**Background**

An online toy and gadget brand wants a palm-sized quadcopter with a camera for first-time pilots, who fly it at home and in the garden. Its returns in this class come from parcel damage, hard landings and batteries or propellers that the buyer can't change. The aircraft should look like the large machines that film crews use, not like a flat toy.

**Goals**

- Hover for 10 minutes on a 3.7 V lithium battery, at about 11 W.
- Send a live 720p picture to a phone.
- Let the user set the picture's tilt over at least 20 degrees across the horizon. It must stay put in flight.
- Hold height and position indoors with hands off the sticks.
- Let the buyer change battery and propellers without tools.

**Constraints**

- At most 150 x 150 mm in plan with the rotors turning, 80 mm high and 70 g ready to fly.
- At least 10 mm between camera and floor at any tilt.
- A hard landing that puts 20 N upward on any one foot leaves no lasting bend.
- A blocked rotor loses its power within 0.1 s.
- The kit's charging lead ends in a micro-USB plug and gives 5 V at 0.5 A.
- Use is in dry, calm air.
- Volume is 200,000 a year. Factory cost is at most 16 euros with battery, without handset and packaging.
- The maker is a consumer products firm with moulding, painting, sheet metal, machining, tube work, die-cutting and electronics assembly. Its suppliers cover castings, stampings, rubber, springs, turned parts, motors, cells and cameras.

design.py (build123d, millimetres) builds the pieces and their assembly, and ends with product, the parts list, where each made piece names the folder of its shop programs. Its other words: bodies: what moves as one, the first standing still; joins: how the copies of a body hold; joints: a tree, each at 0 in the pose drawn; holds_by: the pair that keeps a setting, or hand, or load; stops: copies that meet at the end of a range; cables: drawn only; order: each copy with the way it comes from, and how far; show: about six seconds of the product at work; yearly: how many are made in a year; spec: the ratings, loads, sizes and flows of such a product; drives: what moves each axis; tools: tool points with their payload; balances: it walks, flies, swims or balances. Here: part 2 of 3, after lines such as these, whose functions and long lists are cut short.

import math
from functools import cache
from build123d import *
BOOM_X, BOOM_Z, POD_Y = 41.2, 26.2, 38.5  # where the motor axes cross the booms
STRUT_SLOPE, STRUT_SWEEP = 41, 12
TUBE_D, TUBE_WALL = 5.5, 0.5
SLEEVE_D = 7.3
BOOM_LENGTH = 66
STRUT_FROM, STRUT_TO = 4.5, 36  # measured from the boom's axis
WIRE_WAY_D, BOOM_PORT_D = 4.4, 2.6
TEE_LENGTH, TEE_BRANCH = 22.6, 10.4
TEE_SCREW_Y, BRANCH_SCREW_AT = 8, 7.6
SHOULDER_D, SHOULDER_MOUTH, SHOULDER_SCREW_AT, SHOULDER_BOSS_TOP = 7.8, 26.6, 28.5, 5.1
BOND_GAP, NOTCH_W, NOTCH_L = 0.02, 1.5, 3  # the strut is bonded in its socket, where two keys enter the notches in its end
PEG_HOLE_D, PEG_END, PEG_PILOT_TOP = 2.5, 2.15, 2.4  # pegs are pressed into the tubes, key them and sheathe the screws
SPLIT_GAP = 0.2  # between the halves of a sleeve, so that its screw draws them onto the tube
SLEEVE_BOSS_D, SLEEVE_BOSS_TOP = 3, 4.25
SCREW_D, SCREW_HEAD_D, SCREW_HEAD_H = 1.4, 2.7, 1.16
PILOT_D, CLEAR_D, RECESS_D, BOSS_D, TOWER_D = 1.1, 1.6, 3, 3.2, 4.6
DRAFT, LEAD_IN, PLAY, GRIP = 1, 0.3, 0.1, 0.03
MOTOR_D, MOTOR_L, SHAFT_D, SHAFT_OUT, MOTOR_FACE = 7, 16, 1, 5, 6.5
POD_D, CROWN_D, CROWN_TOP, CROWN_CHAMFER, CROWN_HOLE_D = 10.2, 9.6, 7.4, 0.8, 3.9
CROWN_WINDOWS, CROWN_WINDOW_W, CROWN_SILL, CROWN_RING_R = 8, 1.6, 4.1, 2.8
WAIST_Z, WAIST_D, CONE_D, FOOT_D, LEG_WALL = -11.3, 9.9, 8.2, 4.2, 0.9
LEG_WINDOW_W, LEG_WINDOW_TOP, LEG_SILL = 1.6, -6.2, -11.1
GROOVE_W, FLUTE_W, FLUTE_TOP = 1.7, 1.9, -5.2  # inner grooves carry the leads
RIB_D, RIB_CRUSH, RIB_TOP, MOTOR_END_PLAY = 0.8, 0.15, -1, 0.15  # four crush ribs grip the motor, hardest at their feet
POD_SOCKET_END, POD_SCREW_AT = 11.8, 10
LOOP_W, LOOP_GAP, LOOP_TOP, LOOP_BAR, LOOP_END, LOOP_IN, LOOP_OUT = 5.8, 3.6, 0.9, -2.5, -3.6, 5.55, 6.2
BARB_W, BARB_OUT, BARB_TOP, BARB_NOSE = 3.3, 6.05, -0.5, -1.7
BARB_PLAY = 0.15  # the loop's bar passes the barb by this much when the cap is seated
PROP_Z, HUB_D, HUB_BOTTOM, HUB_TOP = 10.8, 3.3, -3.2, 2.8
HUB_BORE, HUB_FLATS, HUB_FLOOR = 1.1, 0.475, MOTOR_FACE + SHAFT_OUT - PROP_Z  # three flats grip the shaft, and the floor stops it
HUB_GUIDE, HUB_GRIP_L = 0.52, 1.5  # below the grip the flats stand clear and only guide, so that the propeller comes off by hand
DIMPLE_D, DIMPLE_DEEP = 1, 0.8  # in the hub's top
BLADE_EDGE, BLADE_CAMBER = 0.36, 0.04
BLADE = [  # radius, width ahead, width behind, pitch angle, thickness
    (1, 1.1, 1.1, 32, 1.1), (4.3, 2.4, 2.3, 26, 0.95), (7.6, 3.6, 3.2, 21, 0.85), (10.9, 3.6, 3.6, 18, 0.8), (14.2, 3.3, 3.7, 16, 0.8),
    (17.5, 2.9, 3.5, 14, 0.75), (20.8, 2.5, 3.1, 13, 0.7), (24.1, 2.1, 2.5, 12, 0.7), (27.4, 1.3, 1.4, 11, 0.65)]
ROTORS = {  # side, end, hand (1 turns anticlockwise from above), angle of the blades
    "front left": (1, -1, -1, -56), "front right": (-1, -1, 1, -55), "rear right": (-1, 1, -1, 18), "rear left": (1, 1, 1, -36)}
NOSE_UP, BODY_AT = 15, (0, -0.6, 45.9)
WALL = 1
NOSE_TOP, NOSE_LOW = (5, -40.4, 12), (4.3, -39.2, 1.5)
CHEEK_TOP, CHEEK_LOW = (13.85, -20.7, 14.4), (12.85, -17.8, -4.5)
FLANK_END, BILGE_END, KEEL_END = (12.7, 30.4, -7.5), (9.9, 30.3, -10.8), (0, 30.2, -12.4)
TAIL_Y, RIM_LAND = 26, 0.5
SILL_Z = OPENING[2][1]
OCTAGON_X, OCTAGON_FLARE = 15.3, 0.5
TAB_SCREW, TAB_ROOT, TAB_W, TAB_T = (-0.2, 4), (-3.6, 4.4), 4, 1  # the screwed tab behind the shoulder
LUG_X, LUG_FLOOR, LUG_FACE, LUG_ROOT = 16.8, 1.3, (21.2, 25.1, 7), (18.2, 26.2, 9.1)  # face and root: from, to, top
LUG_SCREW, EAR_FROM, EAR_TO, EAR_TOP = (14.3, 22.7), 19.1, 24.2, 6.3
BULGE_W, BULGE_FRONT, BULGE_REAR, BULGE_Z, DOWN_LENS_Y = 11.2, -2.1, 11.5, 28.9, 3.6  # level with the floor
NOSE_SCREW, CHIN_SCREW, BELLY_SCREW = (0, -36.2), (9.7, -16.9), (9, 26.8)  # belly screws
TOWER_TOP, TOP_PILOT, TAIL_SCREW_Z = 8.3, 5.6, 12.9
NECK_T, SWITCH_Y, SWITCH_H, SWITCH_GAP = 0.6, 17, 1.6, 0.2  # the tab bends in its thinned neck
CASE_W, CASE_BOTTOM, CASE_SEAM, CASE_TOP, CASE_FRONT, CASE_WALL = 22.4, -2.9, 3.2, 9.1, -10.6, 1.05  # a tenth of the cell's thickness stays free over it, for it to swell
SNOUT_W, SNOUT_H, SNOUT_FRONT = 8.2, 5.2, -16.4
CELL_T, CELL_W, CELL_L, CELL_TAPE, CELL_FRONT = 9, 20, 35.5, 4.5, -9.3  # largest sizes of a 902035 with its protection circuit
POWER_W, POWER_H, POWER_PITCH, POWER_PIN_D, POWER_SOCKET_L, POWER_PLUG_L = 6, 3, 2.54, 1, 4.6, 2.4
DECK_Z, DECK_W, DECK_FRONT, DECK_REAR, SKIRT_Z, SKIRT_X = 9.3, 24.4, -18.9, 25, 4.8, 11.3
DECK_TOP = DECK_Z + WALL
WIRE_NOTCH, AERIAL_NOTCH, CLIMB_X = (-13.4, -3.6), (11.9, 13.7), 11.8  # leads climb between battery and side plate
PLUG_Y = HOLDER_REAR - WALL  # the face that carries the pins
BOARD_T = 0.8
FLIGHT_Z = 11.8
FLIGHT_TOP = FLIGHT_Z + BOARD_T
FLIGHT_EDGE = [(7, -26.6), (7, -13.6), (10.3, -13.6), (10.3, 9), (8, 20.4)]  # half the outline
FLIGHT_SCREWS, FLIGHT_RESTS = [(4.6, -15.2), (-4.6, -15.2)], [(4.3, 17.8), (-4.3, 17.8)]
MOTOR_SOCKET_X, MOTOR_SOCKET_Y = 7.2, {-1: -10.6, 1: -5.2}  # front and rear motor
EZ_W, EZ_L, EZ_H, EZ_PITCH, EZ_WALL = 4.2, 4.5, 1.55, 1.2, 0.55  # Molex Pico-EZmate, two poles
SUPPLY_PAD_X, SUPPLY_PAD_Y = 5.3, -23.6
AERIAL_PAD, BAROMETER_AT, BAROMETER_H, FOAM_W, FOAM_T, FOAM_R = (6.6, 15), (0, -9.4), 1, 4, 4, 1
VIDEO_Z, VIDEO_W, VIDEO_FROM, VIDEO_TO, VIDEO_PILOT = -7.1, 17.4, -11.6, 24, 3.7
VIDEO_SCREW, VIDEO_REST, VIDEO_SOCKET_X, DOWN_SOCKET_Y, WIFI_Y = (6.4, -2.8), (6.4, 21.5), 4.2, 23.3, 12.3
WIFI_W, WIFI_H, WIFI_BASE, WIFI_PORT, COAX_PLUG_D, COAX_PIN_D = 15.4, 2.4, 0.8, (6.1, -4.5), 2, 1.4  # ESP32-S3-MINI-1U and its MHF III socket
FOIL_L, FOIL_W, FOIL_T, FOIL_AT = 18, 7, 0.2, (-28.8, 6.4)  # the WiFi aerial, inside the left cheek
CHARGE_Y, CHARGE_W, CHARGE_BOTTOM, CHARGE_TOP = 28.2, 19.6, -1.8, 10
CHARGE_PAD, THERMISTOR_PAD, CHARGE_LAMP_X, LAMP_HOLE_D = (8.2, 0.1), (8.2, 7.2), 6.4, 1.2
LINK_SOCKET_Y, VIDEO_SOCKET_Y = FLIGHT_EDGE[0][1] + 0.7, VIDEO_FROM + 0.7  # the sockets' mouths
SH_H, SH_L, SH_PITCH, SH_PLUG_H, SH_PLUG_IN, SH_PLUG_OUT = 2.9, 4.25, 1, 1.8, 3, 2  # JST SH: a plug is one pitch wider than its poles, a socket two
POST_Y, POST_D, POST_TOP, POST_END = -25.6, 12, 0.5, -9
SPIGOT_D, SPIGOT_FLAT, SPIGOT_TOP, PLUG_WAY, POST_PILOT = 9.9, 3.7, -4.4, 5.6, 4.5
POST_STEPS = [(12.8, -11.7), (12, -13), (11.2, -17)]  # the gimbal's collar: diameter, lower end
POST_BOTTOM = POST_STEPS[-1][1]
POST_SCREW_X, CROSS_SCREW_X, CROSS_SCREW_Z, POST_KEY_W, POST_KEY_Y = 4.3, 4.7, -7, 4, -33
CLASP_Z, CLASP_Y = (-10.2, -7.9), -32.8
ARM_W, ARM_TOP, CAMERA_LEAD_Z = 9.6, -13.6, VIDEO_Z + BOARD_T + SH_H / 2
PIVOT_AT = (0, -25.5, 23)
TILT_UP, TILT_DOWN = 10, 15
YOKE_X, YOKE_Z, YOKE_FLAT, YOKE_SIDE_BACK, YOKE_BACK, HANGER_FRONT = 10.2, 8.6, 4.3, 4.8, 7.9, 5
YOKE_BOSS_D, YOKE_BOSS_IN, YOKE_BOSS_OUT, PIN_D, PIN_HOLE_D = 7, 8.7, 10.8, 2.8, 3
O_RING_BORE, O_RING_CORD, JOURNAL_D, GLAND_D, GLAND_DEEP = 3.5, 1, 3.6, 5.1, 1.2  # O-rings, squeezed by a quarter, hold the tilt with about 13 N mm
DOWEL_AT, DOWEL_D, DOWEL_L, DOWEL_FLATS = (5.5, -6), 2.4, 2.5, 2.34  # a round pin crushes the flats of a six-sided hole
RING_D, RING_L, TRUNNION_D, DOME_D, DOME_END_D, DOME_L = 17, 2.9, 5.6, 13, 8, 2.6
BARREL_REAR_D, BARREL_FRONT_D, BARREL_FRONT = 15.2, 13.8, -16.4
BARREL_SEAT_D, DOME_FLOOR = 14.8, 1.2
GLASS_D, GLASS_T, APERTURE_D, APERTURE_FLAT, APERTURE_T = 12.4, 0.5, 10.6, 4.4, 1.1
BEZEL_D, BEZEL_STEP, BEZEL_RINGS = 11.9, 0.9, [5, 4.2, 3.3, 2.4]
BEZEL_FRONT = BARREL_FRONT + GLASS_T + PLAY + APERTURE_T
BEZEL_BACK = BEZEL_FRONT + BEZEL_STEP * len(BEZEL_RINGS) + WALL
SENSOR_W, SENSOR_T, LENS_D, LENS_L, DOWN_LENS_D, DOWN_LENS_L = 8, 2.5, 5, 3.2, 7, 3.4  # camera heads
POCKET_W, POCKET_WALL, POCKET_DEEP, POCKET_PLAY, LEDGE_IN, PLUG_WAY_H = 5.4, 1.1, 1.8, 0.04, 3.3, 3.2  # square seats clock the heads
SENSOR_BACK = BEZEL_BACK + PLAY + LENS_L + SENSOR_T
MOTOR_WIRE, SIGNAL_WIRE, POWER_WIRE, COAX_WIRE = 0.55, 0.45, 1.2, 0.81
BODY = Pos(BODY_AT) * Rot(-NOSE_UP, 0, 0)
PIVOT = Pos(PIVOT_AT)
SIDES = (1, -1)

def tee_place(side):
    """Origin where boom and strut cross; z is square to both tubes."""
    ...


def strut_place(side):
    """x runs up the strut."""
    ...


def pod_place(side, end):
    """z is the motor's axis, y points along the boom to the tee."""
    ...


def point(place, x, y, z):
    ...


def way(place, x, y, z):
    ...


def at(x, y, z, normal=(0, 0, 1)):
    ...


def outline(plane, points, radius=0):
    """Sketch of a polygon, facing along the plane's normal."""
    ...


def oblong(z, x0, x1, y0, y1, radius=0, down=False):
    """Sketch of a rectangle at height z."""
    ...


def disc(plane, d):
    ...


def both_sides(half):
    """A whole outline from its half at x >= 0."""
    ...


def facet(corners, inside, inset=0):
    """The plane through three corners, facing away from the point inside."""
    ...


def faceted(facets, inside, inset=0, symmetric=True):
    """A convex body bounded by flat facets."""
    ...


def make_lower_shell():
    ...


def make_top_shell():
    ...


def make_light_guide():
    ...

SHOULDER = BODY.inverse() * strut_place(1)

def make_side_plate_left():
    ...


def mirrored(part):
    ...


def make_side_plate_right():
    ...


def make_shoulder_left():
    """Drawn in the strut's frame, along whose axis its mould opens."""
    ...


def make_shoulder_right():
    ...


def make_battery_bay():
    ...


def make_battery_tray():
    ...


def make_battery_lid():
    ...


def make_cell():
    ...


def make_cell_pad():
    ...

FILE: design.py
def make_power_socket():
    with BuildPart() as socket:
        extrude(oblong(-POWER_H / 2, -POWER_W / 2, POWER_W / 2, 0, POWER_SOCKET_L), POWER_H)
        for s in SIDES:
            extrude(disc(at(s * POWER_PITCH / 2, 0, 0, (0, 1, 0)), POWER_PIN_D), POWER_SOCKET_L - 0.6, mode=Mode.SUBTRACT)
    return socket.part


def make_power_plug():
    with BuildPart() as plug:
        extrude(oblong(-POWER_H / 2, -POWER_W / 2, POWER_W / 2, -POWER_PLUG_L, 0), POWER_H)
        for s in SIDES:
            extrude(disc(at(s * POWER_PITCH / 2, 0, 0, (0, 1, 0)), POWER_PIN_D), 5.4)
        chamfer(plug.edges().group_by(Axis.Y)[-1], 0.2)
    return plug.part


# ---------------------------------------------------------------- boards and what sits on them

def make_flight_board():
    with BuildPart() as board:
        extrude(outline(Plane.XY, both_sides(FLIGHT_EDGE), 1), BOARD_T)
        with Locations(*FLIGHT_SCREWS):
            Hole(CLEAR_D / 2)
    return board.part


def make_video_board():
    with BuildPart() as board:
        extrude(oblong(0, -VIDEO_W / 2, VIDEO_W / 2, VIDEO_FROM, VIDEO_TO, 1), BOARD_T)
        with Locations(*((s * VIDEO_SCREW[0], VIDEO_SCREW[1]) for s in SIDES)):
            Hole(CLEAR_D / 2)
    return board.part


def make_charge_board():
    with BuildPart() as board:
        extrude(oblong(0, -CHARGE_W / 2, CHARGE_W / 2, CHARGE_BOTTOM, CHARGE_TOP, 1), BOARD_T)
    return board.part


def make_power_switch():
    with BuildPart() as switch:
        extrude(oblong(0, -1.5, 1.5, -1.25, 1.25), SWITCH_H - 0.4)
        extrude(disc(at(0, 0, 0), 1.5), SWITCH_H)
    return switch.part


def make_barometer_foam():
    with BuildPart() as foam:
        extrude(oblong(0, -FOAM_W / 2, FOAM_W / 2, -FOAM_W / 2, FOAM_W / 2, FOAM_R), FOAM_T)
    return foam.part


def plug_nose(poles, grip=0):
    """Section of a JST SH plug, keyed by two corners."""
    x, z0, z1 = ((poles + 1) * SH_PITCH + grip) / 2, (SH_H - SH_PLUG_H - grip) / 2, (SH_H + SH_PLUG_H + grip) / 2
    return outline(Plane.XZ, both_sides([(x, z0), (x, z1 - 0.5), (x - 0.5, z1)]))


def make_signal_socket(poles=4):  # the mouth lies at y = 0 and faces -y
    half = (poles + 2) * SH_PITCH / 2
    with BuildPart() as socket:
        extrude(oblong(0, -half, half, 0, SH_L), SH_H)
        extrude(plug_nose(poles), -SH_PLUG_IN, mode=Mode.SUBTRACT)
    return socket.part


def make_signal_plug(poles=4):
    half = (poles + 1) * SH_PITCH / 2
    with BuildPart() as plug:
        extrude(plug_nose(poles, GRIP), -SH_PLUG_IN)
        extrude(oblong(0.3, -half, half, -SH_PLUG_OUT, 0), SH_H - 0.4)
    return plug.part


def make_down_camera_socket():
    return make_signal_socket(6)


def make_down_camera_plug():
    return make_signal_plug(6)


def motor_plug_outline(grip=0):
    """Plan of a Pico-EZmate plug, keyed by its neck, from which the leads leave toward +x."""
    body, neck, front = EZ_W / 2 - EZ_WALL + grip / 2, EZ_PITCH - 0.1 + grip / 2, EZ_WALL - EZ_L / 2 - grip / 2
    half = [(EZ_L / 2, neck), (EZ_L / 2 - EZ_WALL, neck), (EZ_L / 2 - EZ_WALL, body), (front, body)]
    return outline(Plane.XY.offset(0.3), half + [(x, -y) for x, y in half[::-1]])


def make_motor_socket():
    with BuildPart() as socket:
        extrude(oblong(0, -EZ_L / 2, EZ_L / 2, -EZ_W / 2, EZ_W / 2), EZ_H - 0.15)
        extrude(motor_plug_outline(), EZ_H, mode=Mode.SUBTRACT)
    return socket.part


def make_motor_plug():  # pressed in from above
    with BuildPart() as plug:
        extrude(motor_plug_outline(GRIP), EZ_H - 0.3)
    return plug.part


def make_wifi_module():  # it hangs under the video board
    x, y = WIFI_PORT
    with BuildPart() as module:
        extrude(oblong(0, -WIFI_W / 2, WIFI_W / 2, -WIFI_W / 2, WIFI_W / 2, down=True), WIFI_H)
        extrude(oblong(-WIFI_BASE, x - COAX_PLUG_D, WIFI_W, -WIFI_W, y + COAX_PLUG_D, down=True), WIFI_H, mode=Mode.SUBTRACT)
        extrude(disc(at(x, y, -WIFI_BASE, (0, 0, -1)), COAX_PIN_D), 0.8)
    return module.part


def make_aerial_plug():
    with BuildPart() as plug:
        extrude(disc(at(0, 0, 0, (0, 0, -1)), COAX_PLUG_D), 1.4)
        extrude(oblong(-0.4, -0.5, 0.5, -COAX_PLUG_D, 0, down=True), 1)  # the coax's crimp
        extrude(disc(at(0, 0, 0, (0, 0, -1)), COAX_PIN_D - GRIP), 0.8, mode=Mode.SUBTRACT)
    return plug.part


def make_wifi_aerial():
    with BuildPart() as foil:
        extrude(oblong(0, -FOIL_L / 2, FOIL_L / 2, -FOIL_W / 2, FOIL_W / 2, 1), FOIL_T)
    return foil.part


# ---------------------------------------------------------------- camera

POST = PIVOT.inverse() * BODY  # the fuselage's frame, seen from the tilt axis


@cache
def post_room(grow=0):
    """The bore of the camera post: flats take the gimbal's spigot, and a shoulder stops it."""
    with BuildPart() as room:
        extrude(oblong(POST_END, -SPIGOT_FLAT - grow, SPIGOT_FLAT + grow, -40, 0), SPIGOT_TOP - POST_END, taper=0.6)
        extrude(oblong(SPIGOT_TOP, -PLUG_WAY / 2, PLUG_WAY / 2, -40, 0), POST_TOP - SPIGOT_TOP, taper=0.6)
        extrude(disc(at(0, POST_Y, POST_END), SPIGOT_D + 2 * grow), POST_TOP - POST_END, taper=0.6, mode=Mode.INTERSECT)
    return room.part


def make_camera_post():
    with BuildPart() as post:
        extrude(disc(at(0, POST_Y, POST_TOP, (0, 0, -1)), POST_D + PLAY), POST_TOP - POST_END, taper=0.6)
        extrude(oblong(POST_TOP, -POST_KEY_W / 2, POST_KEY_W / 2, POST_KEY_Y, POST_Y, down=True), 1.3)
        add(post_room(PLAY / 2), mode=Mode.SUBTRACT)
        extrude(oblong(CAMERA_LEAD_Z - 0.8, -PLUG_WAY / 2 + PLAY, PLUG_WAY / 2 - PLAY, POST_Y + 3, POST_Y + POST_D), 10, taper=-0.6, mode=Mode.SUBTRACT)
        for s in SIDES:
            extrude(disc(at(s * POST_SCREW_X, POST_Y, POST_TOP, (0, 0, -1)), PILOT_D + 0.05), POST_PILOT, taper=0.6, mode=Mode.SUBTRACT)
            extrude(disc(at(s * CROSS_SCREW_X, POST_Y, CROSS_SCREW_Z, (s, 0, 0)), RECESS_D), 2, mode=Mode.SUBTRACT)
        extrude(disc(at(0, POST_Y, CROSS_SCREW_Z, (1, 0, 0)), CLEAR_D), CROSS_SCREW_X, both=True, mode=Mode.SUBTRACT)
    return post.part


@cache
def gimbal_body(inset=0):
    """The left half of spigot, collar, arm, hanger and yoke, as a solid."""
    on_post = lambda y, z: tuple(point(POST, 0, y, z))[1:]
    on_arm = lambda y, z: (y, on_post(POST_Y, z)[1] - (y - on_post(POST_Y, z)[0]) * math.tan(math.radians(NOSE_UP)))
    top, bottom, front, back = SPIGOT_TOP - PLAY + inset, POST_BOTTOM + inset, HANGER_FRONT + inset, YOKE_BACK - inset
    steps = [(POST_STEPS[-1][0] - 2 * inset, POST_BOTTOM)] if inset else POST_STEPS
    with BuildPart() as post:
        extrude(disc(Plane(POST * Pos(0, POST_Y, POST_BOTTOM)), SPIGOT_D - 2 * inset - PLAY), top - POST_BOTTOM)
        split(bisect_by=Plane.YZ.offset(SPIGOT_FLAT - inset - PLAY / 2), keep=Keep.BOTTOM)
        start = POST_END - inset
        for d, end in steps:
            extrude(disc(Plane(POST * Pos(0, POST_Y, end)), d), start - end)
            start = end
        ends = [on_post(POST_Y + y, z) for y, z in ((-10, bottom), (10, bottom), (10, top), (-10, top))]
        extrude(outline(Plane.YZ, ends), 10, taper=0.6, mode=Mode.INTERSECT)
    side, flat = (YOKE_X, YOKE_SIDE_BACK, YOKE_FLAT), (ARM_W / 2, YOKE_BACK - PLAY, YOKE_Z - PLAY)
    facets = [(side, (YOKE_X, 0, YOKE_FLAT), (YOKE_X, 0, 0)), ((0, YOKE_BACK, 0), (0, YOKE_BACK, 1), flat[:2] + (0,)), (side, side[:2] + (0,), flat)]
    for s in SIDES:
        flip = lambda p: (p[0], p[1], s * p[2])
        facets += [[flip(p) for p in f] for f in ((side, (YOKE_X, 0, YOKE_FLAT), flat), (flat, (ARM_W / 2, 0, flat[2]), (0, 0, YOKE_Z)))]
    with BuildPart() as body:
        add(faceted(facets, (1, 1, 0), inset, symmetric=False))
        extrude(oblong(-20, 0, 20, -YOKE_BOSS_D, 20), 40, mode=Mode.INTERSECT)
        arm = [on_post(POST_Y, bottom), on_arm(front, bottom), (front, YOKE_FLAT), (back, YOKE_FLAT), on_arm(back, ARM_TOP - inset), on_post(POST_Y, ARM_TOP - inset)]
        extrude(outline(Plane.YZ, arm), ARM_W / 2 - inset, taper=0.6)
        add(post.part)
    return body.part


def gimbal_half(screwed):
    """Built as the left half. The half on the side of the screw's head has the clear hole and the dowel."""
    cross = lambda x: at(*point(POST, x, POST_Y, CROSS_SCREW_Z), (1, 0, 0))
    on_post = lambda y0, y1, z0, z1: outline(Plane.YZ, [tuple(point(POST, 0, y, z))[1:] for y, z in ((y0, z0), (y1, z0), (y1, z1), (y0, z1))])
    rim = lambda angle, s: (12 * math.tan(math.radians(angle)), s * 12)
    with BuildPart() as inside:  # bosses for the screw and the dowel
        extrude(disc(cross(0), CLEAR_D + 2 * CASE_WALL), POST_D / 2, taper=-0.6)
        extrude(disc(at(0, *DOWEL_AT, (1, 0, 0)), DOWEL_D + 2 * (LEAD_IN if screwed else WALL)), YOKE_X, taper=-0.6)
        add(gimbal_body(WALL / 2), mode=Mode.INTERSECT)
    with BuildPart() as half:
        add(gimbal_body())
        extrude(on_post(CLASP_Y, POST_Y - POST_D / 2 - PLAY, *CLASP_Z), POST_KEY_W / 2)
        extrude(on_post(CLASP_Y, POST_Y - SPIGOT_D / 2, CLASP_Z[0], POST_END), POST_KEY_W / 2)
        add(gimbal_body(WALL), mode=Mode.SUBTRACT)
        add(inside.part)
        # the rim is cut back to the angles at which it stops the camera
        extrude(outline(Plane.YZ, [(0, 0), rim(TILT_DOWN, -1), (-10, -12), (-10, YOKE_Z + 0.5), ((YOKE_Z + 0.5) * math.tan(math.radians(TILT_UP)), YOKE_Z + 0.5)]), YOKE_X + 1, mode=Mode.SUBTRACT)
        extrude(disc(at(YOKE_BOSS_IN, 0, 0, (1, 0, 0)), YOKE_BOSS_D), YOKE_BOSS_OUT - YOKE_BOSS_IN)
        extrude(disc(at(YOKE_BOSS_IN, 0, 0, (1, 0, 0)), PIN_HOLE_D), YOKE_BOSS_OUT - YOKE_BOSS_IN, mode=Mode.SUBTRACT)
        extrude(disc(at(YOKE_BOSS_IN, 0, 0, (1, 0, 0)), GLAND_D), GLAND_DEEP, mode=Mode.SUBTRACT)
        extrude(disc(at(YOKE_BOSS_IN, 0, 0, (1, 0, 0)), GLAND_D + LEAD_IN), LEAD_IN, taper=30, mode=Mode.SUBTRACT)
        extrude(on_post(POST_Y + POST_D / 4, POST_Y + POST_D, CAMERA_LEAD_Z - 0.8, POST_TOP), 1.4, mode=Mode.SUBTRACT)
        extrude(disc(cross(0), CLEAR_D if screwed else PILOT_D), SPIGOT_FLAT, mode=Mode.SUBTRACT)
        if screwed:
            extrude(disc(at(0, *DOWEL_AT, (-1, 0, 0)), DOWEL_D), DOWEL_L)
            chamfer(half.edges().group_by(Axis.X)[0], 0.2)
        else:
            with BuildSketch(at(0, *DOWEL_AT, (1, 0, 0))):
                RegularPolygon(DOWEL_FLATS / 2, 6, major_radius=False)
            extrude(amount=DOWEL_L + LEAD_IN, mode=Mode.SUBTRACT)
    return half.part


def make_gimbal_left():
    return gimbal_half(True)


def make_gimbal_right():
    return mirrored(gimbal_half(False))


def barrel_key(grow):
    """Sketch of the key that clocks the barrel in the camera's back."""
    return outline(Plane.XZ.offset(WALL), [(x, z) for x, z in ((-0.7 - grow, -RING_D / 2 + 0.5), (0.7 + grow, -RING_D / 2 + 0.5), (0.7 + grow, -DOME_D / 2 + grow * 5), (-0.7 - grow, -DOME_D / 2 + grow * 5))])


def sensor_pocket():
    """Four walls with lead-ins hold the camera's square head level, each with a rib that it bears on."""
    seat, mouth = (SENSOR_W + POCKET_PLAY) / 2, SENSOR_BACK - POCKET_DEEP
    wall = [(seat + LEAD_IN, mouth), (seat + POCKET_WALL, mouth), (seat + POCKET_WALL + PLAY, DOME_L), (seat - PLAY, DOME_L), (seat, SENSOR_BACK), (seat, mouth + LEAD_IN)]
    with BuildPart() as side:
        extrude(outline(Plane.XZ.offset(-mouth), [(seat - 1, -POCKET_W / 2), (seat + 2, -POCKET_W / 2), (seat + 2, POCKET_W / 2), (seat - 1, POCKET_W / 2)]), mouth - DOME_L, taper=-0.6)
        extrude(outline(Plane.XY, wall), POCKET_W, both=True, mode=Mode.INTERSECT)
        extrude(outline(Plane.XZ.offset(-SENSOR_BACK), [(LEDGE_IN, -POCKET_WALL / 2), (seat + LEAD_IN, -POCKET_WALL / 2), (seat + LEAD_IN, POCKET_WALL / 2), (LEDGE_IN, POCKET_WALL / 2)]), SENSOR_BACK - DOME_L, taper=-0.6)
    with BuildPart() as pocket:
        for turn in range(0, 360, 90):
            add(Rot(0, turn, 0) * side.part)
        revolve(outline(Plane.XY, [(0, mouth), (DOME_D / 2, mouth), (DOME_D / 2, -WALL / 2), (DOME_END_D / 2, DOME_L - WALL / 2), (0, DOME_L - WALL / 2)]), Axis.Y, mode=Mode.INTERSECT)
    return pocket.part


def make_camera_back():
    with BuildPart() as back:
        revolve(outline(Plane.XY, [(0, -RING_L), (RING_D / 2 - 0.05, -RING_L), (RING_D / 2, 0), (DOME_D / 2, 0), (DOME_END_D / 2, DOME_L), (0, DOME_L)]), Axis.Y)
        for s in SIDES:
            extrude(disc(at(s * (DOME_D / 2 - 1), 0, 0, (s, 0, 0)), TRUNNION_D), YOKE_BOSS_IN - PLAY - DOME_D / 2 + 1)
            extrude(disc(at(s * (YOKE_BOSS_IN - PLAY), 0, 0, (s, 0, 0)), JOURNAL_D), GLAND_DEEP - LEAD_IN + PLAY)
            extrude(disc(at(s * (YOKE_BOSS_IN + GLAND_DEEP - LEAD_IN), 0, 0, (s, 0, 0)), JOURNAL_D), LEAD_IN - PLAY, taper=45)
            extrude(disc(at(s * DOME_D / 2, 0, 0, (s, 0, 0)), PIN_D), YOKE_BOSS_OUT - PLAY - DOME_D / 2)
        chamfer(back.edges().group_by(Axis.X)[0] + back.edges().group_by(Axis.X)[-1], LEAD_IN)
        seat = BARREL_SEAT_D / 2 + 0.03
        room = [(0, -RING_L), (seat + 0.1, -RING_L), (seat, -RING_L + LEAD_IN), (seat, -WALL), (DOME_D / 2 - 0.5, -WALL), (DOME_END_D / 2 - 0.5, DOME_L - DOME_FLOOR), (0, DOME_L - DOME_FLOOR)]
        revolve(outline(Plane.XY, room), Axis.Y, mode=Mode.SUBTRACT)
        extrude(barrel_key(0), 1)
        add(sensor_pocket())
        # the way for the camera's plug
        extrude(outline(Plane.XZ.offset(-DOME_L), both_sides([(PLUG_WAY / 2, -PLUG_WAY_H / 2), (PLUG_WAY / 2, PLUG_WAY_H / 2)]), 0.5), DOME_FLOOR, mode=Mode.SUBTRACT)
    return back.part


def make_friction_ring():
    with BuildPart() as ring:
        Torus((O_RING_BORE + O_RING_CORD) / 2, O_RING_CORD / 2)
    return ring.part


def make_lens_barrel():
    seat, rear, front, ledge = BARREL_SEAT_D / 2, BARREL_REAR_D / 2, BARREL_FRONT_D / 2, BARREL_FRONT + GLASS_T + PLAY
    with BuildPart() as barrel:
        wall = [(seat, -WALL), (seat, -RING_L), (rear, -RING_L), (front, BARREL_FRONT + 0.2), (front - 0.2, BARREL_FRONT), (GLASS_D / 2 + 0.05, BARREL_FRONT), (GLASS_D / 2 + 0.05, ledge),
                (0, ledge), (0, BEZEL_FRONT), (BEZEL_D / 2 + 0.05, BEZEL_FRONT), (BEZEL_D / 2 + 0.05, BEZEL_FRONT + 1), (seat - WALL, -WALL)]
        revolve(outline(Plane.XY, wall), Axis.Y)
        with BuildSketch(Plane.XZ.offset(-BEZEL_FRONT)):
            Circle(APERTURE_D / 2)
            split(bisect_by=Plane.XZ.offset(APERTURE_FLAT), keep=Keep.BOTTOM)
        extrude(amount=APERTURE_T, mode=Mode.SUBTRACT)
        extrude(barrel_key(PLAY), 1 + PLAY, mode=Mode.SUBTRACT)
    return barrel.part


def make_lens_bezel():
    with BuildPart() as bezel:
        steps = [(r, BEZEL_FRONT + BEZEL_STEP * (k + deeper)) for k, r in enumerate(BEZEL_RINGS) for deeper in (0, 1)]
        eye, seat = 1.3, LENS_D / 2 + PLAY
        behind = [(eye, steps[-1][1]), (eye, BEZEL_BACK), (seat, BEZEL_BACK), (seat, BEZEL_BACK + 2 - LEAD_IN), (seat + LEAD_IN, BEZEL_BACK + 2), (seat + WALL, BEZEL_BACK + 2), (seat + WALL, BEZEL_BACK - 0.6),
                  (BEZEL_D / 2, BEZEL_FRONT + 1.7), (BEZEL_D / 2, BEZEL_FRONT)]
        revolve(outline(Plane.XY, steps + behind), Axis.Y)
    return bezel.part


def make_lens_window():
    with BuildPart() as window:
        extrude(disc(Plane.XY, GLASS_D), GLASS_T)
    return window.part


def camera_head(lens_d, lens_l):
    """The lens looks along +z from the face of the sensor's holder."""
    with BuildPart() as head:
        extrude(oblong(0, -SENSOR_W / 2, SENSOR_W / 2, -SENSOR_W / 2, SENSOR_W / 2, 0.5, down=True), SENSOR_T)
        extrude(disc(Plane.XY, lens_d), lens_l)
        extrude(disc(at(0, 0, lens_l, (0, 0, -1)), 2.4), 0.4, taper=45, mode=Mode.SUBTRACT)
    return head.part


def make_front_camera():
    return camera_head(LENS_D, LENS_L)


def make_down_camera():
    with BuildPart() as head:
        add(camera_head(DOWN_LENS_D, DOWN_LENS_L))
        with Locations((0, 0, DOWN_LENS_L)), PolarLocations(DOWN_LENS_D / 2, 8):  # notches of the focusing ring
            Box(1.4, 1, 0.8, mode=Mode.SUBTRACT)
    return head.part


# ---------------------------------------------------------------- tubes, tees and pods

def boom_holes():
    """Station, direction from the axis and diameter of each hole in the left boom; the right boom is the same, turned end for end."""
    square, upright = way(tee_place(1), 0, 0, 1), way(pod_place(1, -1), 0, 0, 1)
    holes = [(0, way(tee_place(1), -1, 0, 0), BOOM_PORT_D)]
    for y, direction in ((TEE_SCREW_Y, square), (POD_Y - POD_SCREW_AT, upright)):
        holes += [(end * y, direction * s, d) for end in SIDES for s, d in ((1, PEG_HOLE_D), (-1, CLEAR_D))]
    return holes


def strut_holes():
    up = Vector(0, 0, 1)
    return [(BRANCH_SCREW_AT, up, PEG_HOLE_D), (BRANCH_SCREW_AT, -up, CLEAR_D), (SHOULDER_SCREW_AT, -up, PILOT_D)]


def tube(axis, start, length, holes):
    with BuildPart() as part:
        with BuildSketch(at(*(axis * start), axis)):
            Circle(TUBE_D / 2)
            Circle(TUBE_D / 2 - TUBE_WALL, mode=Mode.SUBTRACT)
        extrude(amount=length)
        for station, direction, d in holes:
            extrude(disc(at(*(axis * station), direction), d), TUBE_D, mode=Mode.SUBTRACT)
    return part.part


def make_boom():
    return tube(Vector(0, 1, 0), -BOOM_LENGTH / 2, BOOM_LENGTH, boom_holes())


def make_strut():
    with BuildPart() as strut:
        add(tube(Vector(1, 0, 0), STRUT_FROM, STRUT_TO - STRUT_FROM, strut_holes()))
        with BuildSketch(Plane.XZ):
            with Locations((STRUT_TO, 0)):
                SlotOverall(2 * NOTCH_L, NOTCH_W)
        extrude(amount=TUBE_D, both=True, mode=Mode.SUBTRACT)
    return strut.part


def peg(x, y, along):
    """A peg that hangs from the upper half of a sleeve. It is tight in the tube's near wall and closes on the far one, so that no lead reaches the screw."""
    with BuildPart() as part:
        root, tight = TUBE_D / 2 + LEAD_IN, (PEG_HOLE_D + GRIP) / 2
        half = [(0, root), (tight, root), (tight, TUBE_D / 2 - TUBE_WALL - LEAD_IN), (tight - PLAY, -PEG_END - PLAY), (0, -PEG_END - PLAY)]
        revolve(outline(Plane((x, y, 0), (1, 0, 0), (0, -1, 0)), half), Axis((x, y, 0), (0, 0, 1)))
        with BuildSketch(Plane((x, y, 0), (0, 0, 1), along)):
            Circle(PEG_END)
            Rectangle(TUBE_D, 2 * PEG_END, align=(Align.MIN, Align.CENTER))
        extrude(amount=PEG_HOLE_D, both=True, mode=Mode.INTERSECT)
    return part.part

def sleeve_fastening(up, x, y, along=(0, 1, 0)):
    """What is added to a sleeve's half at a screw, and the hole through it."""
    with BuildPart() as boss:
        extrude(disc(at(x, y, -TUBE_D / 2, (0, 0, -1)), SLEEVE_BOSS_D), SLEEVE_BOSS_TOP - TUBE_D / 2)
    with BuildPart() as hole:
        if up > 0:
            extrude(disc(at(x, y, -PEG_END), PILOT_D), PEG_END + PEG_PILOT_TOP)
        else:
            extrude(disc(at(x, y, -SLEEVE_BOSS_TOP), CLEAR_D), SLEEVE_BOSS_TOP)
    return peg(x, y, along) if up > 0 else boss.part, hole.part


BRANCH = way(Rot(0, 0, 180 + STRUT_SWEEP), 1, 0, 0)
TEE_SCREWS = [(0, -TEE_SCREW_Y), (0, TEE_SCREW_Y), tuple(BRANCH * BRANCH_SCREW_AT)[:2]]


@cache
def tee_half(up):
    """The upper (up = 1) or lower half of the left tee."""
    with BuildPart() as half:
        extrude(disc(Plane.XZ, SLEEVE_D), TEE_LENGTH / 2, both=True)
        extrude(disc(at(0, 0, 0, BRANCH), SLEEVE_D - PLAY), TEE_BRANCH)
        extrude(disc(Plane.XZ, TUBE_D - GRIP), TEE_LENGTH / 2, both=True, mode=Mode.SUBTRACT)
        extrude(disc(at(0, 0, 0, BRANCH), WIRE_WAY_D), TEE_BRANCH, mode=Mode.SUBTRACT)
        extrude(disc(at(*(BRANCH * (STRUT_FROM - PLAY)), BRANCH), TUBE_D - GRIP), TEE_BRANCH, mode=Mode.SUBTRACT)
        split(bisect_by=Plane.XY.offset(up * SPLIT_GAP / 2), keep=Keep.TOP if up > 0 else Keep.BOTTOM)
        for x, y in TEE_SCREWS:
            boss, hole = sleeve_fastening(up, x, y, (x, y, 0))
            add(boss)
            add(hole, mode=Mode.SUBTRACT)
    return half.part


def make_tee_upper_left():
    return tee_half(1)


def make_tee_lower_left():
    return tee_half(-1)


def make_tee_upper_right():
    return mirrored(tee_half(1))


def make_tee_lower_right():
    return mirrored(tee_half(-1))


def pod_socket(up):
    """Half the socket for the boom, and the room inside it."""
    with BuildPart() as socket:
        extrude(disc(at(0, 0, 0, (0, 1, 0)), SLEEVE_D), POD_SOCKET_END)
        split(bisect_by=Plane.XY.offset(up * SPLIT_GAP / 2), keep=Keep.TOP if up > 0 else Keep.BOTTOM)
    with BuildPart() as bore:
        extrude(disc(at(0, 0, 0, (0, 1, 0)), WIRE_WAY_D), POD_SOCKET_END)
        extrude(disc(at(0, POD_Y - BOOM_LENGTH / 2 - PLAY, 0, (0, 1, 0)), TUBE_D - GRIP), POD_SOCKET_END)
    return socket.part, bore.part


def make_pod_cap():
    socket, bore = pod_socket(1)
    boss, hole = sleeve_fastening(1, 0, POD_SCREW_AT)
    with BuildPart() as loop:
        extrude(oblong(LOOP_END, -LOOP_W / 2, LOOP_W / 2, -LOOP_OUT, -POD_D / 4), LOOP_TOP - LOOP_END, taper=0.6)
        fillet(loop.edges().filter_by(Axis.Y).group_by(Axis.Z)[0], 0.9)
        extrude(oblong(LOOP_BAR, -LOOP_GAP / 2, LOOP_GAP / 2, -LOOP_OUT - 1, 0), 4, taper=-0.6, mode=Mode.SUBTRACT)
        extrude(oblong(0, -LOOP_W, LOOP_W, -LOOP_IN, 0, down=True), -LOOP_END, mode=Mode.SUBTRACT)
    with BuildPart() as cap:
        revolve(outline(Plane.XZ, [(0, 0), (POD_D / 2, 0), (CROWN_D / 2, CROWN_TOP - CROWN_CHAMFER), (CROWN_D / 2 - CROWN_CHAMFER, CROWN_TOP), (0, CROWN_TOP)]), Axis.Z)
        add(socket)
        add(loop.part)
        room = [(0, 0), (MOTOR_D / 2 + LEAD_IN, 0), (MOTOR_D / 2 + 0.16, LEAD_IN), (MOTOR_D / 2 + PLAY, MOTOR_FACE + MOTOR_END_PLAY), (CROWN_HOLE_D / 2, MOTOR_FACE + MOTOR_END_PLAY), (CROWN_HOLE_D / 2, CROWN_TOP), (0, CROWN_TOP)]
        revolve(outline(Plane.XZ, room), Axis.Z, mode=Mode.SUBTRACT)
        add(bore, mode=Mode.SUBTRACT)
        add(crown_windows(), mode=Mode.SUBTRACT)
        add(boss)
        add(hole, mode=Mode.SUBTRACT)
    return cap.part


@cache
def crown_windows():
    with BuildPart() as windows:
        with BuildSketch(Plane.XY.offset(CROWN_SILL)):
            with PolarLocations(CROWN_RING_R, CROWN_WINDOWS):
                Rectangle(POD_D / 2 - CROWN_RING_R + 0.2, CROWN_WINDOW_W, align=(Align.MIN, Align.CENTER))
        extrude(amount=CROWN_TOP - CROWN_SILL + 1, taper=-0.6)
    return windows.part


@cache
def leg_grooves():
    with BuildPart() as grooves:
        for turn in (0, 90):
            with BuildSketch(Plane.XY.offset(LEG_SILL)):
                Rectangle(CONE_D, GROOVE_W, rotation=turn)
            extrude(amount=1 - LEG_SILL, taper=-0.6)
    return grooves.part


def make_leg():
    socket, bore = pod_socket(-1)
    boss, hole = sleeve_fastening(-1, 0, POD_SCREW_AT)
    seat, ledge = MOTOR_D / 2 + PLAY / 2, MOTOR_FACE - MOTOR_L
    mouth = seat + PLAY  # the bore's draft
    with BuildPart() as rib:
        revolve(outline(Plane.XZ, [(0, ledge), (RIB_D / 2, ledge), (RIB_D / 2 - 0.08, RIB_TOP - 1), (RIB_D / 2 - 0.28, RIB_TOP), (0, RIB_TOP)]), Axis.Z)
    with BuildPart() as leg:
        revolve(outline(Plane.XZ, [(0, 0), (POD_D / 2, 0), (WAIST_D / 2, WAIST_Z + 0.4), (WAIST_D / 2 - 0.4, WAIST_Z), (CONE_D / 2, WAIST_Z), (FOOT_D / 2, -BOOM_Z), (0, -BOOM_Z)]), Axis.Z)
        fillet(leg.edges().group_by(Axis.Z)[0], 0.4)
        with BuildSketch(Plane(origin=(0, 0, FLUTE_TOP), z_dir=(0, 0, -1))):
            with PolarLocations(CONE_D / 2 + 0.15, 4, 45):
                Rectangle(2, FLUTE_W, align=(Align.MIN, Align.CENTER))
        extrude(amount=FLUTE_TOP - WAIST_Z + PLAY, taper=-0.6, mode=Mode.SUBTRACT)
        with BuildSketch(Plane(origin=(0, 0, LEG_WINDOW_TOP), z_dir=(0, 0, -1))):
            with PolarLocations(CONE_D / 2 + 0.02, 4):
                Rectangle(2, LEG_WINDOW_W, align=(Align.MIN, Align.CENTER))
        extrude(amount=LEG_WINDOW_TOP - WAIST_Z + PLAY, taper=-0.6, mode=Mode.SUBTRACT)
        add(socket)
        barb = [(-POD_D / 2 + 0.6, BARB_TOP), (-POD_D / 2 - PLAY, BARB_TOP), (-BARB_OUT, BARB_NOSE), (-BARB_OUT, LOOP_BAR + BARB_PLAY), (-POD_D / 2 + 0.6, LOOP_BAR + BARB_PLAY)]
        extrude(outline(Plane.YZ, barb), BARB_W / 2, both=True)
        room = [(0, 0), (seat + LEAD_IN, 0), (mouth, -LEAD_IN), (seat, ledge), (CONE_D / 2 - LEG_WALL + 0.05, ledge), (CONE_D / 2 - LEG_WALL, WAIST_Z),
                (FOOT_D / 2 - LEG_WALL + PLAY, LEG_WALL - BOOM_Z), (0, LEG_WALL - BOOM_Z)]
        revolve(outline(Plane.XZ, room), Axis.Z, mode=Mode.SUBTRACT)
        add(leg_grooves(), mode=Mode.SUBTRACT)
        with PolarLocations(MOTOR_D / 2 - RIB_CRUSH + RIB_D / 2, 4, 45):
            add(rib.part)
        add(bore, mode=Mode.SUBTRACT)
        add(boss)
        add(hole, mode=Mode.SUBTRACT)
    return leg.part


# ---------------------------------------------------------------- motors, propellers and screws

def make_motor_can():
    with BuildPart() as can:
        extrude(disc(at(0, 0, 0, (0, 0, -1)), MOTOR_D), MOTOR_L)
        fillet(can.edges().group_by(Axis.Z)[-1], 0.4)
        extrude(disc(Plane.XY, 2.5), 0.5)  # nose of the front bush
        extrude(disc(at(0, 0, -MOTOR_L), MOTOR_D - 1), 0.4, mode=Mode.SUBTRACT)  # the brush plug lies inside the rim
        with Locations((0, 0, 0.5)):
            Hole(SHAFT_D / 2 + 0.03, MOTOR_L - 1.5)
    return can.part


def make_motor_shaft():
    with BuildPart() as shaft:
        extrude(disc(at(0, 0, SHAFT_OUT, (0, 0, -1)), SHAFT_D), SHAFT_OUT + MOTOR_L - 3)
        chamfer(shaft.edges().group_by(Axis.Z)[-1], 0.1)
    return shaft.part


def camber_line(row):
    """Trailing edge, middle and leading edge of a blade's section."""
    radius, ahead, behind, pitch, thickness = row
    rise, middle = math.tan(math.radians(pitch)), (ahead - behind) / 2
    return (-behind, -behind * rise), (middle, middle * rise + BLADE_CAMBER * (ahead + behind)), (ahead, ahead * rise)


def blade_section(row):
    trail, middle, lead = camber_line(row)
    with BuildSketch(Plane.YZ.offset(row[0])) as sketch:
        with BuildLine():
            for s in SIDES:
                ThreePointArc((trail[0], trail[1] + s * BLADE_EDGE / 2), (middle[0], middle[1] + s * row[4] / 2), (lead[0], lead[1] + s * BLADE_EDGE / 2))
            for y, z in (trail, lead):
                Line((y, z - BLADE_EDGE / 2), (y, z + BLADE_EDGE / 2))
        make_face()
    return sketch.sketch


@cache
def make_propeller_a():
    """Turns anticlockwise, seen from above."""
    with BuildPart() as blade:
        loft([blade_section(row) for row in BLADE])
    with BuildPart() as propeller:
        extrude(disc(at(0, 0, HUB_BOTTOM), HUB_D), HUB_TOP - HUB_BOTTOM, taper=0.6)
        fillet(propeller.edges().group_by(Axis.Z)[-1], 0.4)
        with PolarLocations(0, 2):
            add(blade.part)
        for flats, start, end in ((HUB_GUIDE, HUB_BOTTOM, HUB_FLOOR - HUB_GRIP_L), (HUB_FLATS, HUB_FLOOR - HUB_GRIP_L, HUB_FLOOR)):
            with BuildSketch(Plane.XY.offset(start)):
                Circle(HUB_BORE / 2)
                RegularPolygon(flats, 3, major_radius=False, mode=Mode.INTERSECT)
            extrude(amount=end - start, mode=Mode.SUBTRACT)
        extrude(disc(at(0, 0, HUB_BOTTOM), HUB_BORE + LEAD_IN), LEAD_IN, taper=45, mode=Mode.SUBTRACT)
        extrude(disc(at(0, 0, HUB_TOP, (0, 0, -1)), DIMPLE_D), DIMPLE_DEEP, taper=DRAFT, mode=Mode.SUBTRACT)
    return propeller.part


def make_propeller_b():
    return mirrored(make_propeller_a())


def make_screw(length):
    with BuildPart() as screw:
        half = [(0, -length), (0.15, -length), (SCREW_D / 2, 0.8 * SCREW_D - length), (SCREW_D / 2, 0), (SCREW_HEAD_D / 2, 0), (SCREW_HEAD_D / 2, SCREW_HEAD_H), (0, SCREW_HEAD_H)]
        revolve(outline(Plane.XZ, half), Axis.Z)
        fillet(screw.edges().group_by(Axis.Z)[-1], 0.55)
        for turn in (0, 90):
            with Locations(Pos(0, 0, SCREW_HEAD_H) * Rot(0, 0, turn)):
                Box(1.5, 0.35, 1.3, mode=Mode.SUBTRACT)
    return screw.part


# ---------------------------------------------------------------- places

FLIP = Rot(180, 0, 0)
PODS = [pod_place(side, end) for side, end, hand, angle in ROTORS.values()]
PROPS = [pod_place(side, end) * Pos(0, 0, PROP_Z) * Rot(0, 0, angle) for side, end, hand, angle in ROTORS.values()]
VIDEO_TOP = VIDEO_Z + BOARD_T
SOCKETS = [  # link on the flight board; link and front camera on the video board
    BODY * Pos(0, LINK_SOCKET_Y, FLIGHT_TOP), *(BODY * Pos(s * VIDEO_SOCKET_X, VIDEO_SOCKET_Y, VIDEO_TOP) for s in (-1, 1))]
DOWN_SOCKET = BODY * Pos(0, DOWN_SOCKET_Y, VIDEO_TOP) * Rot(0, 0, 180)
MOTOR_SOCKETS = [BODY * Pos(side * MOTOR_SOCKET_X, MOTOR_SOCKET_Y[end], FLIGHT_TOP) * Rot(0, 0, 90 - 90 * side) for side, end, hand, angle in ROTORS.values()]
WIFI_PLACE = BODY * Pos(0, WIFI_Y, VIDEO_Z)
PORT_PLACE = WIFI_PLACE * Pos(*WIFI_PORT, -WIFI_BASE)
CHEEK = facet((NOSE_TOP, NOSE_LOW, CHEEK_TOP), (0, 0, 0), WALL)
FOIL_PLACE = BODY * Location(Plane(CHEEK.intersect(Axis((0, *FOIL_AT), (1, 0, 0))), Vector(0, 0, 1).cross(CHEEK.z_dir), -CHEEK.z_dir))
CHARGE_PLACE = BODY * Pos(0, CHARGE_Y, 0) * Rot(90, 0, 0) * Rot(0, 180, 0)
LENS_PLACE = PIVOT * Pos(0, SENSOR_BACK - SENSOR_T, 0) * Rot(90, 0, 0)
DOWN_PLACE = Pos(0, DOWN_LENS_Y, BULGE_Z + WALL) * FLIP
SLEEVE_SCREW = Pos(0, 0, -SLEEVE_BOSS_TOP) * FLIP


if __name__ == "__main__":
    boom, strut, cap, leg, can, shaft = make_boom(), make_strut(), make_pod_cap(), make_leg(), make_motor_can(), make_motor_shaft()
    prop_a, prop_b, socket, plug, ring = make_propeller_a(), make_propeller_b(), make_signal_socket(), make_signal_plug(), make_friction_ring()
    motor_socket, motor_plug = make_motor_socket(), make_motor_plug()
    screw4, screw5, screw6, screw8 = (make_screw(length) for length in (4, 5, 6, 8))
    assembly = Compound(children=[
        BODY * make_lower_shell(),  # Lower shell-1
        BODY * make_top_shell(),  # Top shell-1
        BODY * make_light_guide(),  # Light guide-1
        BODY * make_side_plate_left(),  # Side plate left-1
        BODY * make_side_plate_right(),  # Side plate right-1
        strut_place(1) * make_shoulder_left(),  # Shoulder left-1
        strut_place(-1) * Rot(0, 0, 180) * make_shoulder_right(),  # Shoulder right-1
        BODY * make_battery_bay(),  # Battery bay-1
        BODY * make_battery_tray(),  # Battery tray-1
        BODY * make_battery_lid(),  # Battery lid-1
        BODY * Pos(0, CELL_FRONT, CASE_BOTTOM + CASE_WALL) * make_cell(),  # Cell-1
        BODY * Pos(0, CELL_FRONT + CELL_L, CASE_SEAM) * Rot(-90, 0, 0) * make_cell_pad(),  # Cell pad-1
        CHARGE_PLACE * make_charge_board(),  # Charge board-1
        BODY * Pos(0, SNOUT_FRONT + CASE_WALL, CASE_SEAM) * make_power_socket(),  # Power socket-1
        BODY * Pos(0, PLUG_Y, CASE_SEAM) * make_power_plug(),  # Power plug-1
        BODY * Pos(0, 0, FLIGHT_Z) * make_flight_board(),  # Flight board-1
        BODY * Pos(0, SWITCH_Y, FLIGHT_TOP) * make_power_switch(),  # Power switch-1
        BODY * Pos(*BAROMETER_AT, FLIGHT_TOP + BAROMETER_H) * make_barometer_foam(),  # Barometer foam-1
        BODY * Pos(0, 0, VIDEO_Z) * make_video_board(),  # Video board-1
        *[place * socket for place in SOCKETS],  # Signal socket
        *[place * plug for place in SOCKETS],  # Signal plug
        *[place * motor_socket for place in MOTOR_SOCKETS],  # Motor socket
        *[place * motor_plug for place in MOTOR_SOCKETS],  # Motor plug
        WIFI_PLACE * make_wifi_module(),  # WiFi module-1
        PORT_PLACE * make_aerial_plug(),  # Aerial plug-1
        FOIL_PLACE * make_wifi_aerial(),  # WiFi aerial-1
        DOWN_SOCKET * make_down_camera_socket(),  # Down camera socket-1
        DOWN_SOCKET * make_down_camera_plug(),  # Down camera plug-1
        DOWN_PLACE * make_down_camera(),  # Down camera-1
        BODY * make_camera_post(),  # Camera post-1
        PIVOT * make_gimbal_left(),  # Gimbal left-1
        PIVOT * make_gimbal_right(),  # Gimbal right-1
        PIVOT * make_camera_back(),  # Camera back-1
        *[PIVOT * Pos(s * (YOKE_BOSS_IN + O_RING_CORD / 2 + PLAY), 0, 0) * Rot(0, 90, 0) * ring for s in SIDES],  # Friction ring
        PIVOT * make_lens_barrel(),  # Lens barrel-1
        PIVOT * make_lens_bezel(),  # Lens bezel-1
        PIVOT * Pos(0, BEZEL_FRONT - APERTURE_T, 0) * Rot(90, 0, 0) * make_lens_window(),  # Lens window-1
        LENS_PLACE * make_front_camera(),  # Front camera-1
        *[Pos(s * BOOM_X, 0, BOOM_Z) * Rot(0, 0, 90 - 90 * s) * boom for s in SIDES],  # Boom
        *[strut_place(s) * strut for s in SIDES],  # Strut
        tee_place(1) * make_tee_upper_left(),  # Tee upper left-1
        tee_place(1) * make_tee_lower_left(),  # Tee lower left-1
        tee_place(-1) * make_tee_upper_right(),  # Tee upper right-1
        tee_place(-1) * make_tee_lower_right(),  # Tee lower right-1
        *[place * cap for place in PODS],  # Pod cap
        *[place * leg for place in PODS],  # Leg
        *[place * Pos(0, 0, MOTOR_FACE) * can for place in PODS],  # Motor can
        *[place * Pos(0, 0, MOTOR_FACE) * shaft for place in PODS],  # Motor shaft
        *[place * prop_a for place, rotor in zip(PROPS, ROTORS.values()) if rotor[2] > 0],  # Propeller A
        *[place * prop_b for place, rotor in zip(PROPS, ROTORS.values()) if rotor[2] < 0],  # Propeller B
        *[place * Pos(0, POD_SCREW_AT, 0) * SLEEVE_SCREW * screw6 for place in PODS],  # Pod screw
        *[tee_place(s) * Pos(s * x, y, 0) * SLEEVE_SCREW * screw6 for s in SIDES for x, y in TEE_SCREWS],  # Tee screw
        *[strut_place(s) * Pos(SHOULDER_SCREW_AT, 0, -SHOULDER_BOSS_TOP) * FLIP * screw4 for s in SIDES],  # Shoulder screw
        *[BODY * Pos(s * (OCTAGON_X + TAB_T), *TAB_SCREW) * Rot(0, s * 90, 0) * screw4 for s in SIDES],  # Tab screw
        *[BODY * Pos(s * LUG_SCREW[0], LUG_SCREW[1], LUG_FLOOR) * FLIP * screw5 for s in SIDES],  # Lug screw
        *[BODY * Pos(s * CHIN_SCREW[0], CHIN_SCREW[1], TOWER_TOP - WALL) * FLIP * screw8 for s in SIDES],  # Chin screw
        BODY * Pos(*NOSE_SCREW, TOWER_TOP - WALL) * FLIP * screw5,  # Nose screw-1
        *[BODY * Pos(s * BELLY_SCREW[0], BELLY_SCREW[1], SILL_Z - WALL) * FLIP * screw4 for s in SIDES],  # Belly screw
        BODY * Pos(0, TAIL_Y, TAIL_SCREW_Z) * Rot(-90, 0, 0) * screw5,  # Tail screw-1
        *[BODY * Pos(s * POST_SCREW_X, POST_Y, POST_TOP + WALL) * screw5 for s in SIDES],  # Post screw
        BODY * Pos(CROSS_SCREW_X, POST_Y, CROSS_SCREW_Z) * Rot(0, 90, 0) * screw8,  # Gimbal screw-1
        *[BODY * Pos(x, y, FLIGHT_TOP) * screw5 for x, y in FLIGHT_SCREWS],  # Flight board screw
        *[BODY * Pos(s * VIDEO_SCREW[0], VIDEO_SCREW[1], VIDEO_TOP) * screw4 for s in SIDES],  # Video board screw
    ])

GREY, BLACK, ORANGE = "#77797d paint", "#1c1c1e plastic", "#f2500f plastic"


def made(name, material, finish):
    return {name: {"folder": name.lower().replace(" ", "_"), "material": material, "finish": finish}}


def bought(name, what, material, finish, grams):
    return {name: {"bought": what, "material": material, "finish": finish, "grams": grams}}


def lead(d, colour, corners, first="frame", cover="pvc"):
    """A wire along straight runs, which turns each corner on a radius of a little over three diameters."""
    radius, ways = 3.15 * d, [(b - a).normalized() for a, b in zip(corners, corners[1:])]
    through = [[first, corners[0], ways[0]]]
    for corner, before, after in zip(corners[1:], ways, ways[1:]):
        reach = max(radius * math.tan(math.radians(before.get_angle(after)) / 2), d)
        through += [["frame", corner - before * reach, before], ["frame", corner + after * reach, after]]
    return {"d": d, "finish": f"{colour} {cover}", "through": through + [["frame", corners[-1], ways[-1]]]}


def on(place, *points):
    return [point(place, *p) for p in points]


def motor_leads():
    """Under the motor, up the leg's groove, past the pegs in boom and strut, and over the flight board's edge to the motor's plug."""
    past, groove, rear = (PEG_HOLE_D + MOTOR_WIRE) / 2 + 0.12, MOTOR_D / 2 + 0.35, MOTOR_FACE - MOTOR_L + 0.4
    for (side, end, hand, angle), pod in zip(ROTORS.values(), PODS):
        tee, strut, level = tee_place(side), strut_place(side), -0.3 * end
        plus = -end * side  # the lead that ends on the socket's VBAT pole
        for outer, colour in zip((plus, -plus), ("white", "black") if hand > 0 else ("red", "blue")):
            x, fore = -end * side * outer, -end * outer  # the side of the pod's peg, and of the strut's, that it passes
            pole, high, lane = MOTOR_SOCKET_Y[end] + fore * EZ_PITCH / 2, FLIGHT_TOP + EZ_H / 2 + 0.15, 0.6 * end + 0.3 * fore
            corners = on(pod, (0.4 * x, 0.25, rear), (0.4 * x, 0.25, rear - 1.85), (0.4 * x, groove, rear - 1.85), (0.4 * x, groove, 0), (0.4 * x, 6.3, 0), (past * x, 8.4, 0), (past * x, 12.5, 0))
            corners += on(tee, (side * outer * past, end * 11, level), (side * outer * past, end * 6.2, level), (side * (0.5 + outer * 0.5), end * 3.8, level))
            corners += on(tee, (side * (0.5 + outer * 0.5), 0.3 + 0.35 * fore, level)) + on(strut, (3.4, -side * (0.4 + 0.35 * fore), level), (6, -side * past * fore, level), (10, -side * past * fore, level))
            corners += on(strut, (STRUT_TO - 1, -side * lane, 0))
            _, y, z = point(SHOULDER, STRUT_TO + 3.6, -lane, 0)
            corners += on(BODY, (side * CLIMB_X, y, z), (side * CLIMB_X, pole, DECK_Z + 0.5), (side * CLIMB_X, pole, high), (side * (MOTOR_SOCKET_X + EZ_L / 2), pole, high))
            yield lead(MOTOR_WIRE, colour, corners, cover="FEP")


def supply_leads():
    cell_end, beside = CELL_FRONT + CELL_L, CELL_W / 2 - 0.35  # the thin leads lie in the room beside the cell's round edges
    for s, colour in zip(SIDES, ("red", "black")):
        x = s * POWER_PITCH / 2
        yield lead(POWER_WIRE, colour, on(BODY, (x, CELL_FRONT, CASE_SEAM - 0.6), (x, SNOUT_FRONT + CASE_WALL + POWER_SOCKET_L, CASE_SEAM - 0.6)), cover="FEP")
        yield lead(POWER_WIRE, colour, on(BODY, (x, PLUG_Y - POWER_PLUG_L, CASE_SEAM), (x, SUPPLY_PAD_Y - 0.8, CASE_SEAM), (s * SUPPLY_PAD_X, SUPPLY_PAD_Y, FLIGHT_Z - 1.5), (s * SUPPLY_PAD_X, SUPPLY_PAD_Y, FLIGHT_Z)), cover="FEP")
    low, high = CASE_BOTTOM + CASE_WALL + 0.45, CASE_BOTTOM + CASE_WALL + CELL_T
    for s, z, pad, colour in ((1, low, CHARGE_PAD, "red"), (-1, low, CHARGE_PAD, "black"), (-1, high, THERMISTOR_PAD, "yellow")):
        yield lead(MOTOR_WIRE, colour, on(BODY, (s * 7.5, CELL_FRONT + 1.2, 1.4), (s * beside, CELL_FRONT + 3.2, z), (s * beside, cell_end + 0.3, z), (s * pad[0], CHARGE_Y, pad[1])))


def signal_leads():
    tail = lambda socket, x: point(socket, x, -SH_PLUG_OUT, SH_H / 2)
    plug_y, link_z, rise = VIDEO_SOCKET_Y - SH_PLUG_OUT, FLIGHT_TOP + SH_H / 2, POST_Y + 3.3
    arm_z, hanger = (ARM_TOP + POST_BOTTOM) / 2, (HANGER_FRONT + YOKE_BACK) / 2
    elbow = (PIVOT_AT[1] + hanger - point(BODY, 0, 0, arm_z).Y) / math.cos(math.radians(NOSE_UP))
    slack = [(POST_Y - 3, arm_z), (POST_Y - 3, arm_z + 3.1), (rise, arm_z + 3.1)]  # a loop in the collar, for the tilt and for plugging in
    colours = ("red", "black", "white", "yellow", "green", "blue")
    for k, colour in enumerate(colours[:4]):
        x = (k - 1.5) * SH_PITCH
        near = x / 2  # between the plugs the wires lie side by side
        link = on(BODY, (x, LINK_SOCKET_Y - 4, link_z), (near - 4.6, LINK_SOCKET_Y - 4, 4.6), (near - 5.7, -16.2, 4.6), (near - 5.5, -16.2, CAMERA_LEAD_Z))
        yield lead(SIGNAL_WIRE, colour, [tail(SOCKETS[0], x), *link, tail(SOCKETS[1], x)])
        yoke = on(PIVOT, (near, SENSOR_BACK, 0), (near, hanger, 0))
        post = on(BODY, (near, elbow, arm_z), *((near, y, z) for y, z in slack), (near, rise, CAMERA_LEAD_Z), (near, POST_Y + 7.4, CAMERA_LEAD_Z), (x + VIDEO_SOCKET_X, plug_y - 1, CAMERA_LEAD_Z))
        yield lead(SIGNAL_WIRE, colour, [*yoke, *post, tail(SOCKETS[2], x)], "camera")
    # the downward camera's lead runs aft under the WiFi module, and round the board's end in a loop that lets its plug draw back
    under, loop = VIDEO_Z - WIFI_H - 0.7, FLANK_END[1] - WALL - 0.7
    for k, colour in enumerate(colours):
        x = (k - 2.5) * SH_PITCH
        start, out = (point(BODY.inverse() * DOWN_PLACE, -x, 2.5, -SENSOR_T - far) for far in (0, 1))
        corner = start + (out - start) * (under - start.Z) / (out - start).Z
        yield lead(SIGNAL_WIRE, colour, [*on(BODY, start, corner, (-x, loop, under), (-x, loop, CAMERA_LEAD_Z)), tail(DOWN_SOCKET, x)])


def aerial_leads():
    """The radio's quarter wave, 30 long, is glued in the bay's notch and leaves by the left window. A coax feeds the WiFi aerial in the nose."""
    (x, y), notch, window = AERIAL_PAD, sum(AERIAL_NOTCH) / 2, 4.6
    arch = FLIGHT_TOP + 1.5
    yield lead(SIGNAL_WIRE, "grey", on(BODY, (x, y, FLIGHT_TOP), (x, y, arch), (CLIMB_X - 1.6, notch, arch - 0.7), (CLIMB_X - 0.25, notch, DECK_TOP + 0.3), (CLIMB_X - 0.25, notch, window), (28, y, window)))
    start = point(BODY.inverse() * PORT_PLACE, 0, -COAX_PLUG_D, -0.9)
    run = on(BODY, start, (start.X, 3.4, start.Z), (3.7, -0.5, start.Z), (3.7, -6, start.Z), (6.3, -12.4, -7.9), (6.5, -16.8, -3), (7.6, -21, 3.2))
    yield lead(COAX_WIRE, "black", [*run, point(FOIL_PLACE, FOIL_L / 2 - 6, 0, FOIL_T + COAX_WIRE / 2)], cover="FEP")


def put(names, direction, travel=30):
    return {"put": names, "from": direction, "travel": travel}


def copies(name, count, first=1):
    return [f"{name}-{k}" for k in range(first, first + count)]


def arm_steps(side):
    """Shoulder and strut go onto the side plate, and all pegs into the tubes. Only then are the leads threaded past them, as legs and tee close from below."""
    name, n = ("left", 1) if side > 0 else ("right", 2)
    pods = [k for k, rotor in enumerate(ROTORS.values(), 1) if rotor[0] == side]
    up, square, along = way(PODS[pods[0] - 1], 0, 0, 1), way(tee_place(side), 0, 0, 1), way(strut_place(side), 1, 0, 0)
    legs = [{"group": f"leg {k}", "steps": [{"put": [f"Leg-{k}"]}, put([f"Motor can-{k}", f"Motor shaft-{k}"], up)]} for k in pods]
    flank_steps = [{"put": [f"Side plate {name}-1"]}, put([f"Shoulder {name}-1"], (side, 0, 0)), put([f"Tab screw-{n}"], (side, 0, 0)), put([f"Strut-{n}"], -along), put([f"Shoulder screw-{n}"], -square)]
    return [*legs, {"group": f"{name} flank", "steps": flank_steps}, {"group": f"{name} arm", "steps": [
        {"put": [f"Boom-{n}"]}, put([f"Pod cap-{k}" for k in pods], up), put([f"Tee upper {name}-1"], square), put([f"@{name} flank"], -square),
        *(put([f"@leg {k}"], -up) for k in pods), put([f"Pod screw-{k}" for k in pods], -up), put([f"Tee lower {name}-1"], -square), put(copies("Tee screw", 3, 3 * n - 2), -square)]}]


def plug_in(name, mouth):
    """A JST SH plug comes down in front of its socket and is pushed home."""
    return {"put": [name], "path": [mouth * (SH_PLUG_IN + 0.3), UP * 40]}


def spin(stage):
    return {f"{name} rotor": hand * 720 * stage for name, (side, end, hand, angle) in ROTORS.items()}


UP, AFT, FOUR = way(BODY, 0, 0, 1), way(BODY, 0, 1, 0), range(1, 5)
PROPELLERS = ["Propeller B-1", "Propeller A-1", "Propeller B-2", "Propeller A-2"]
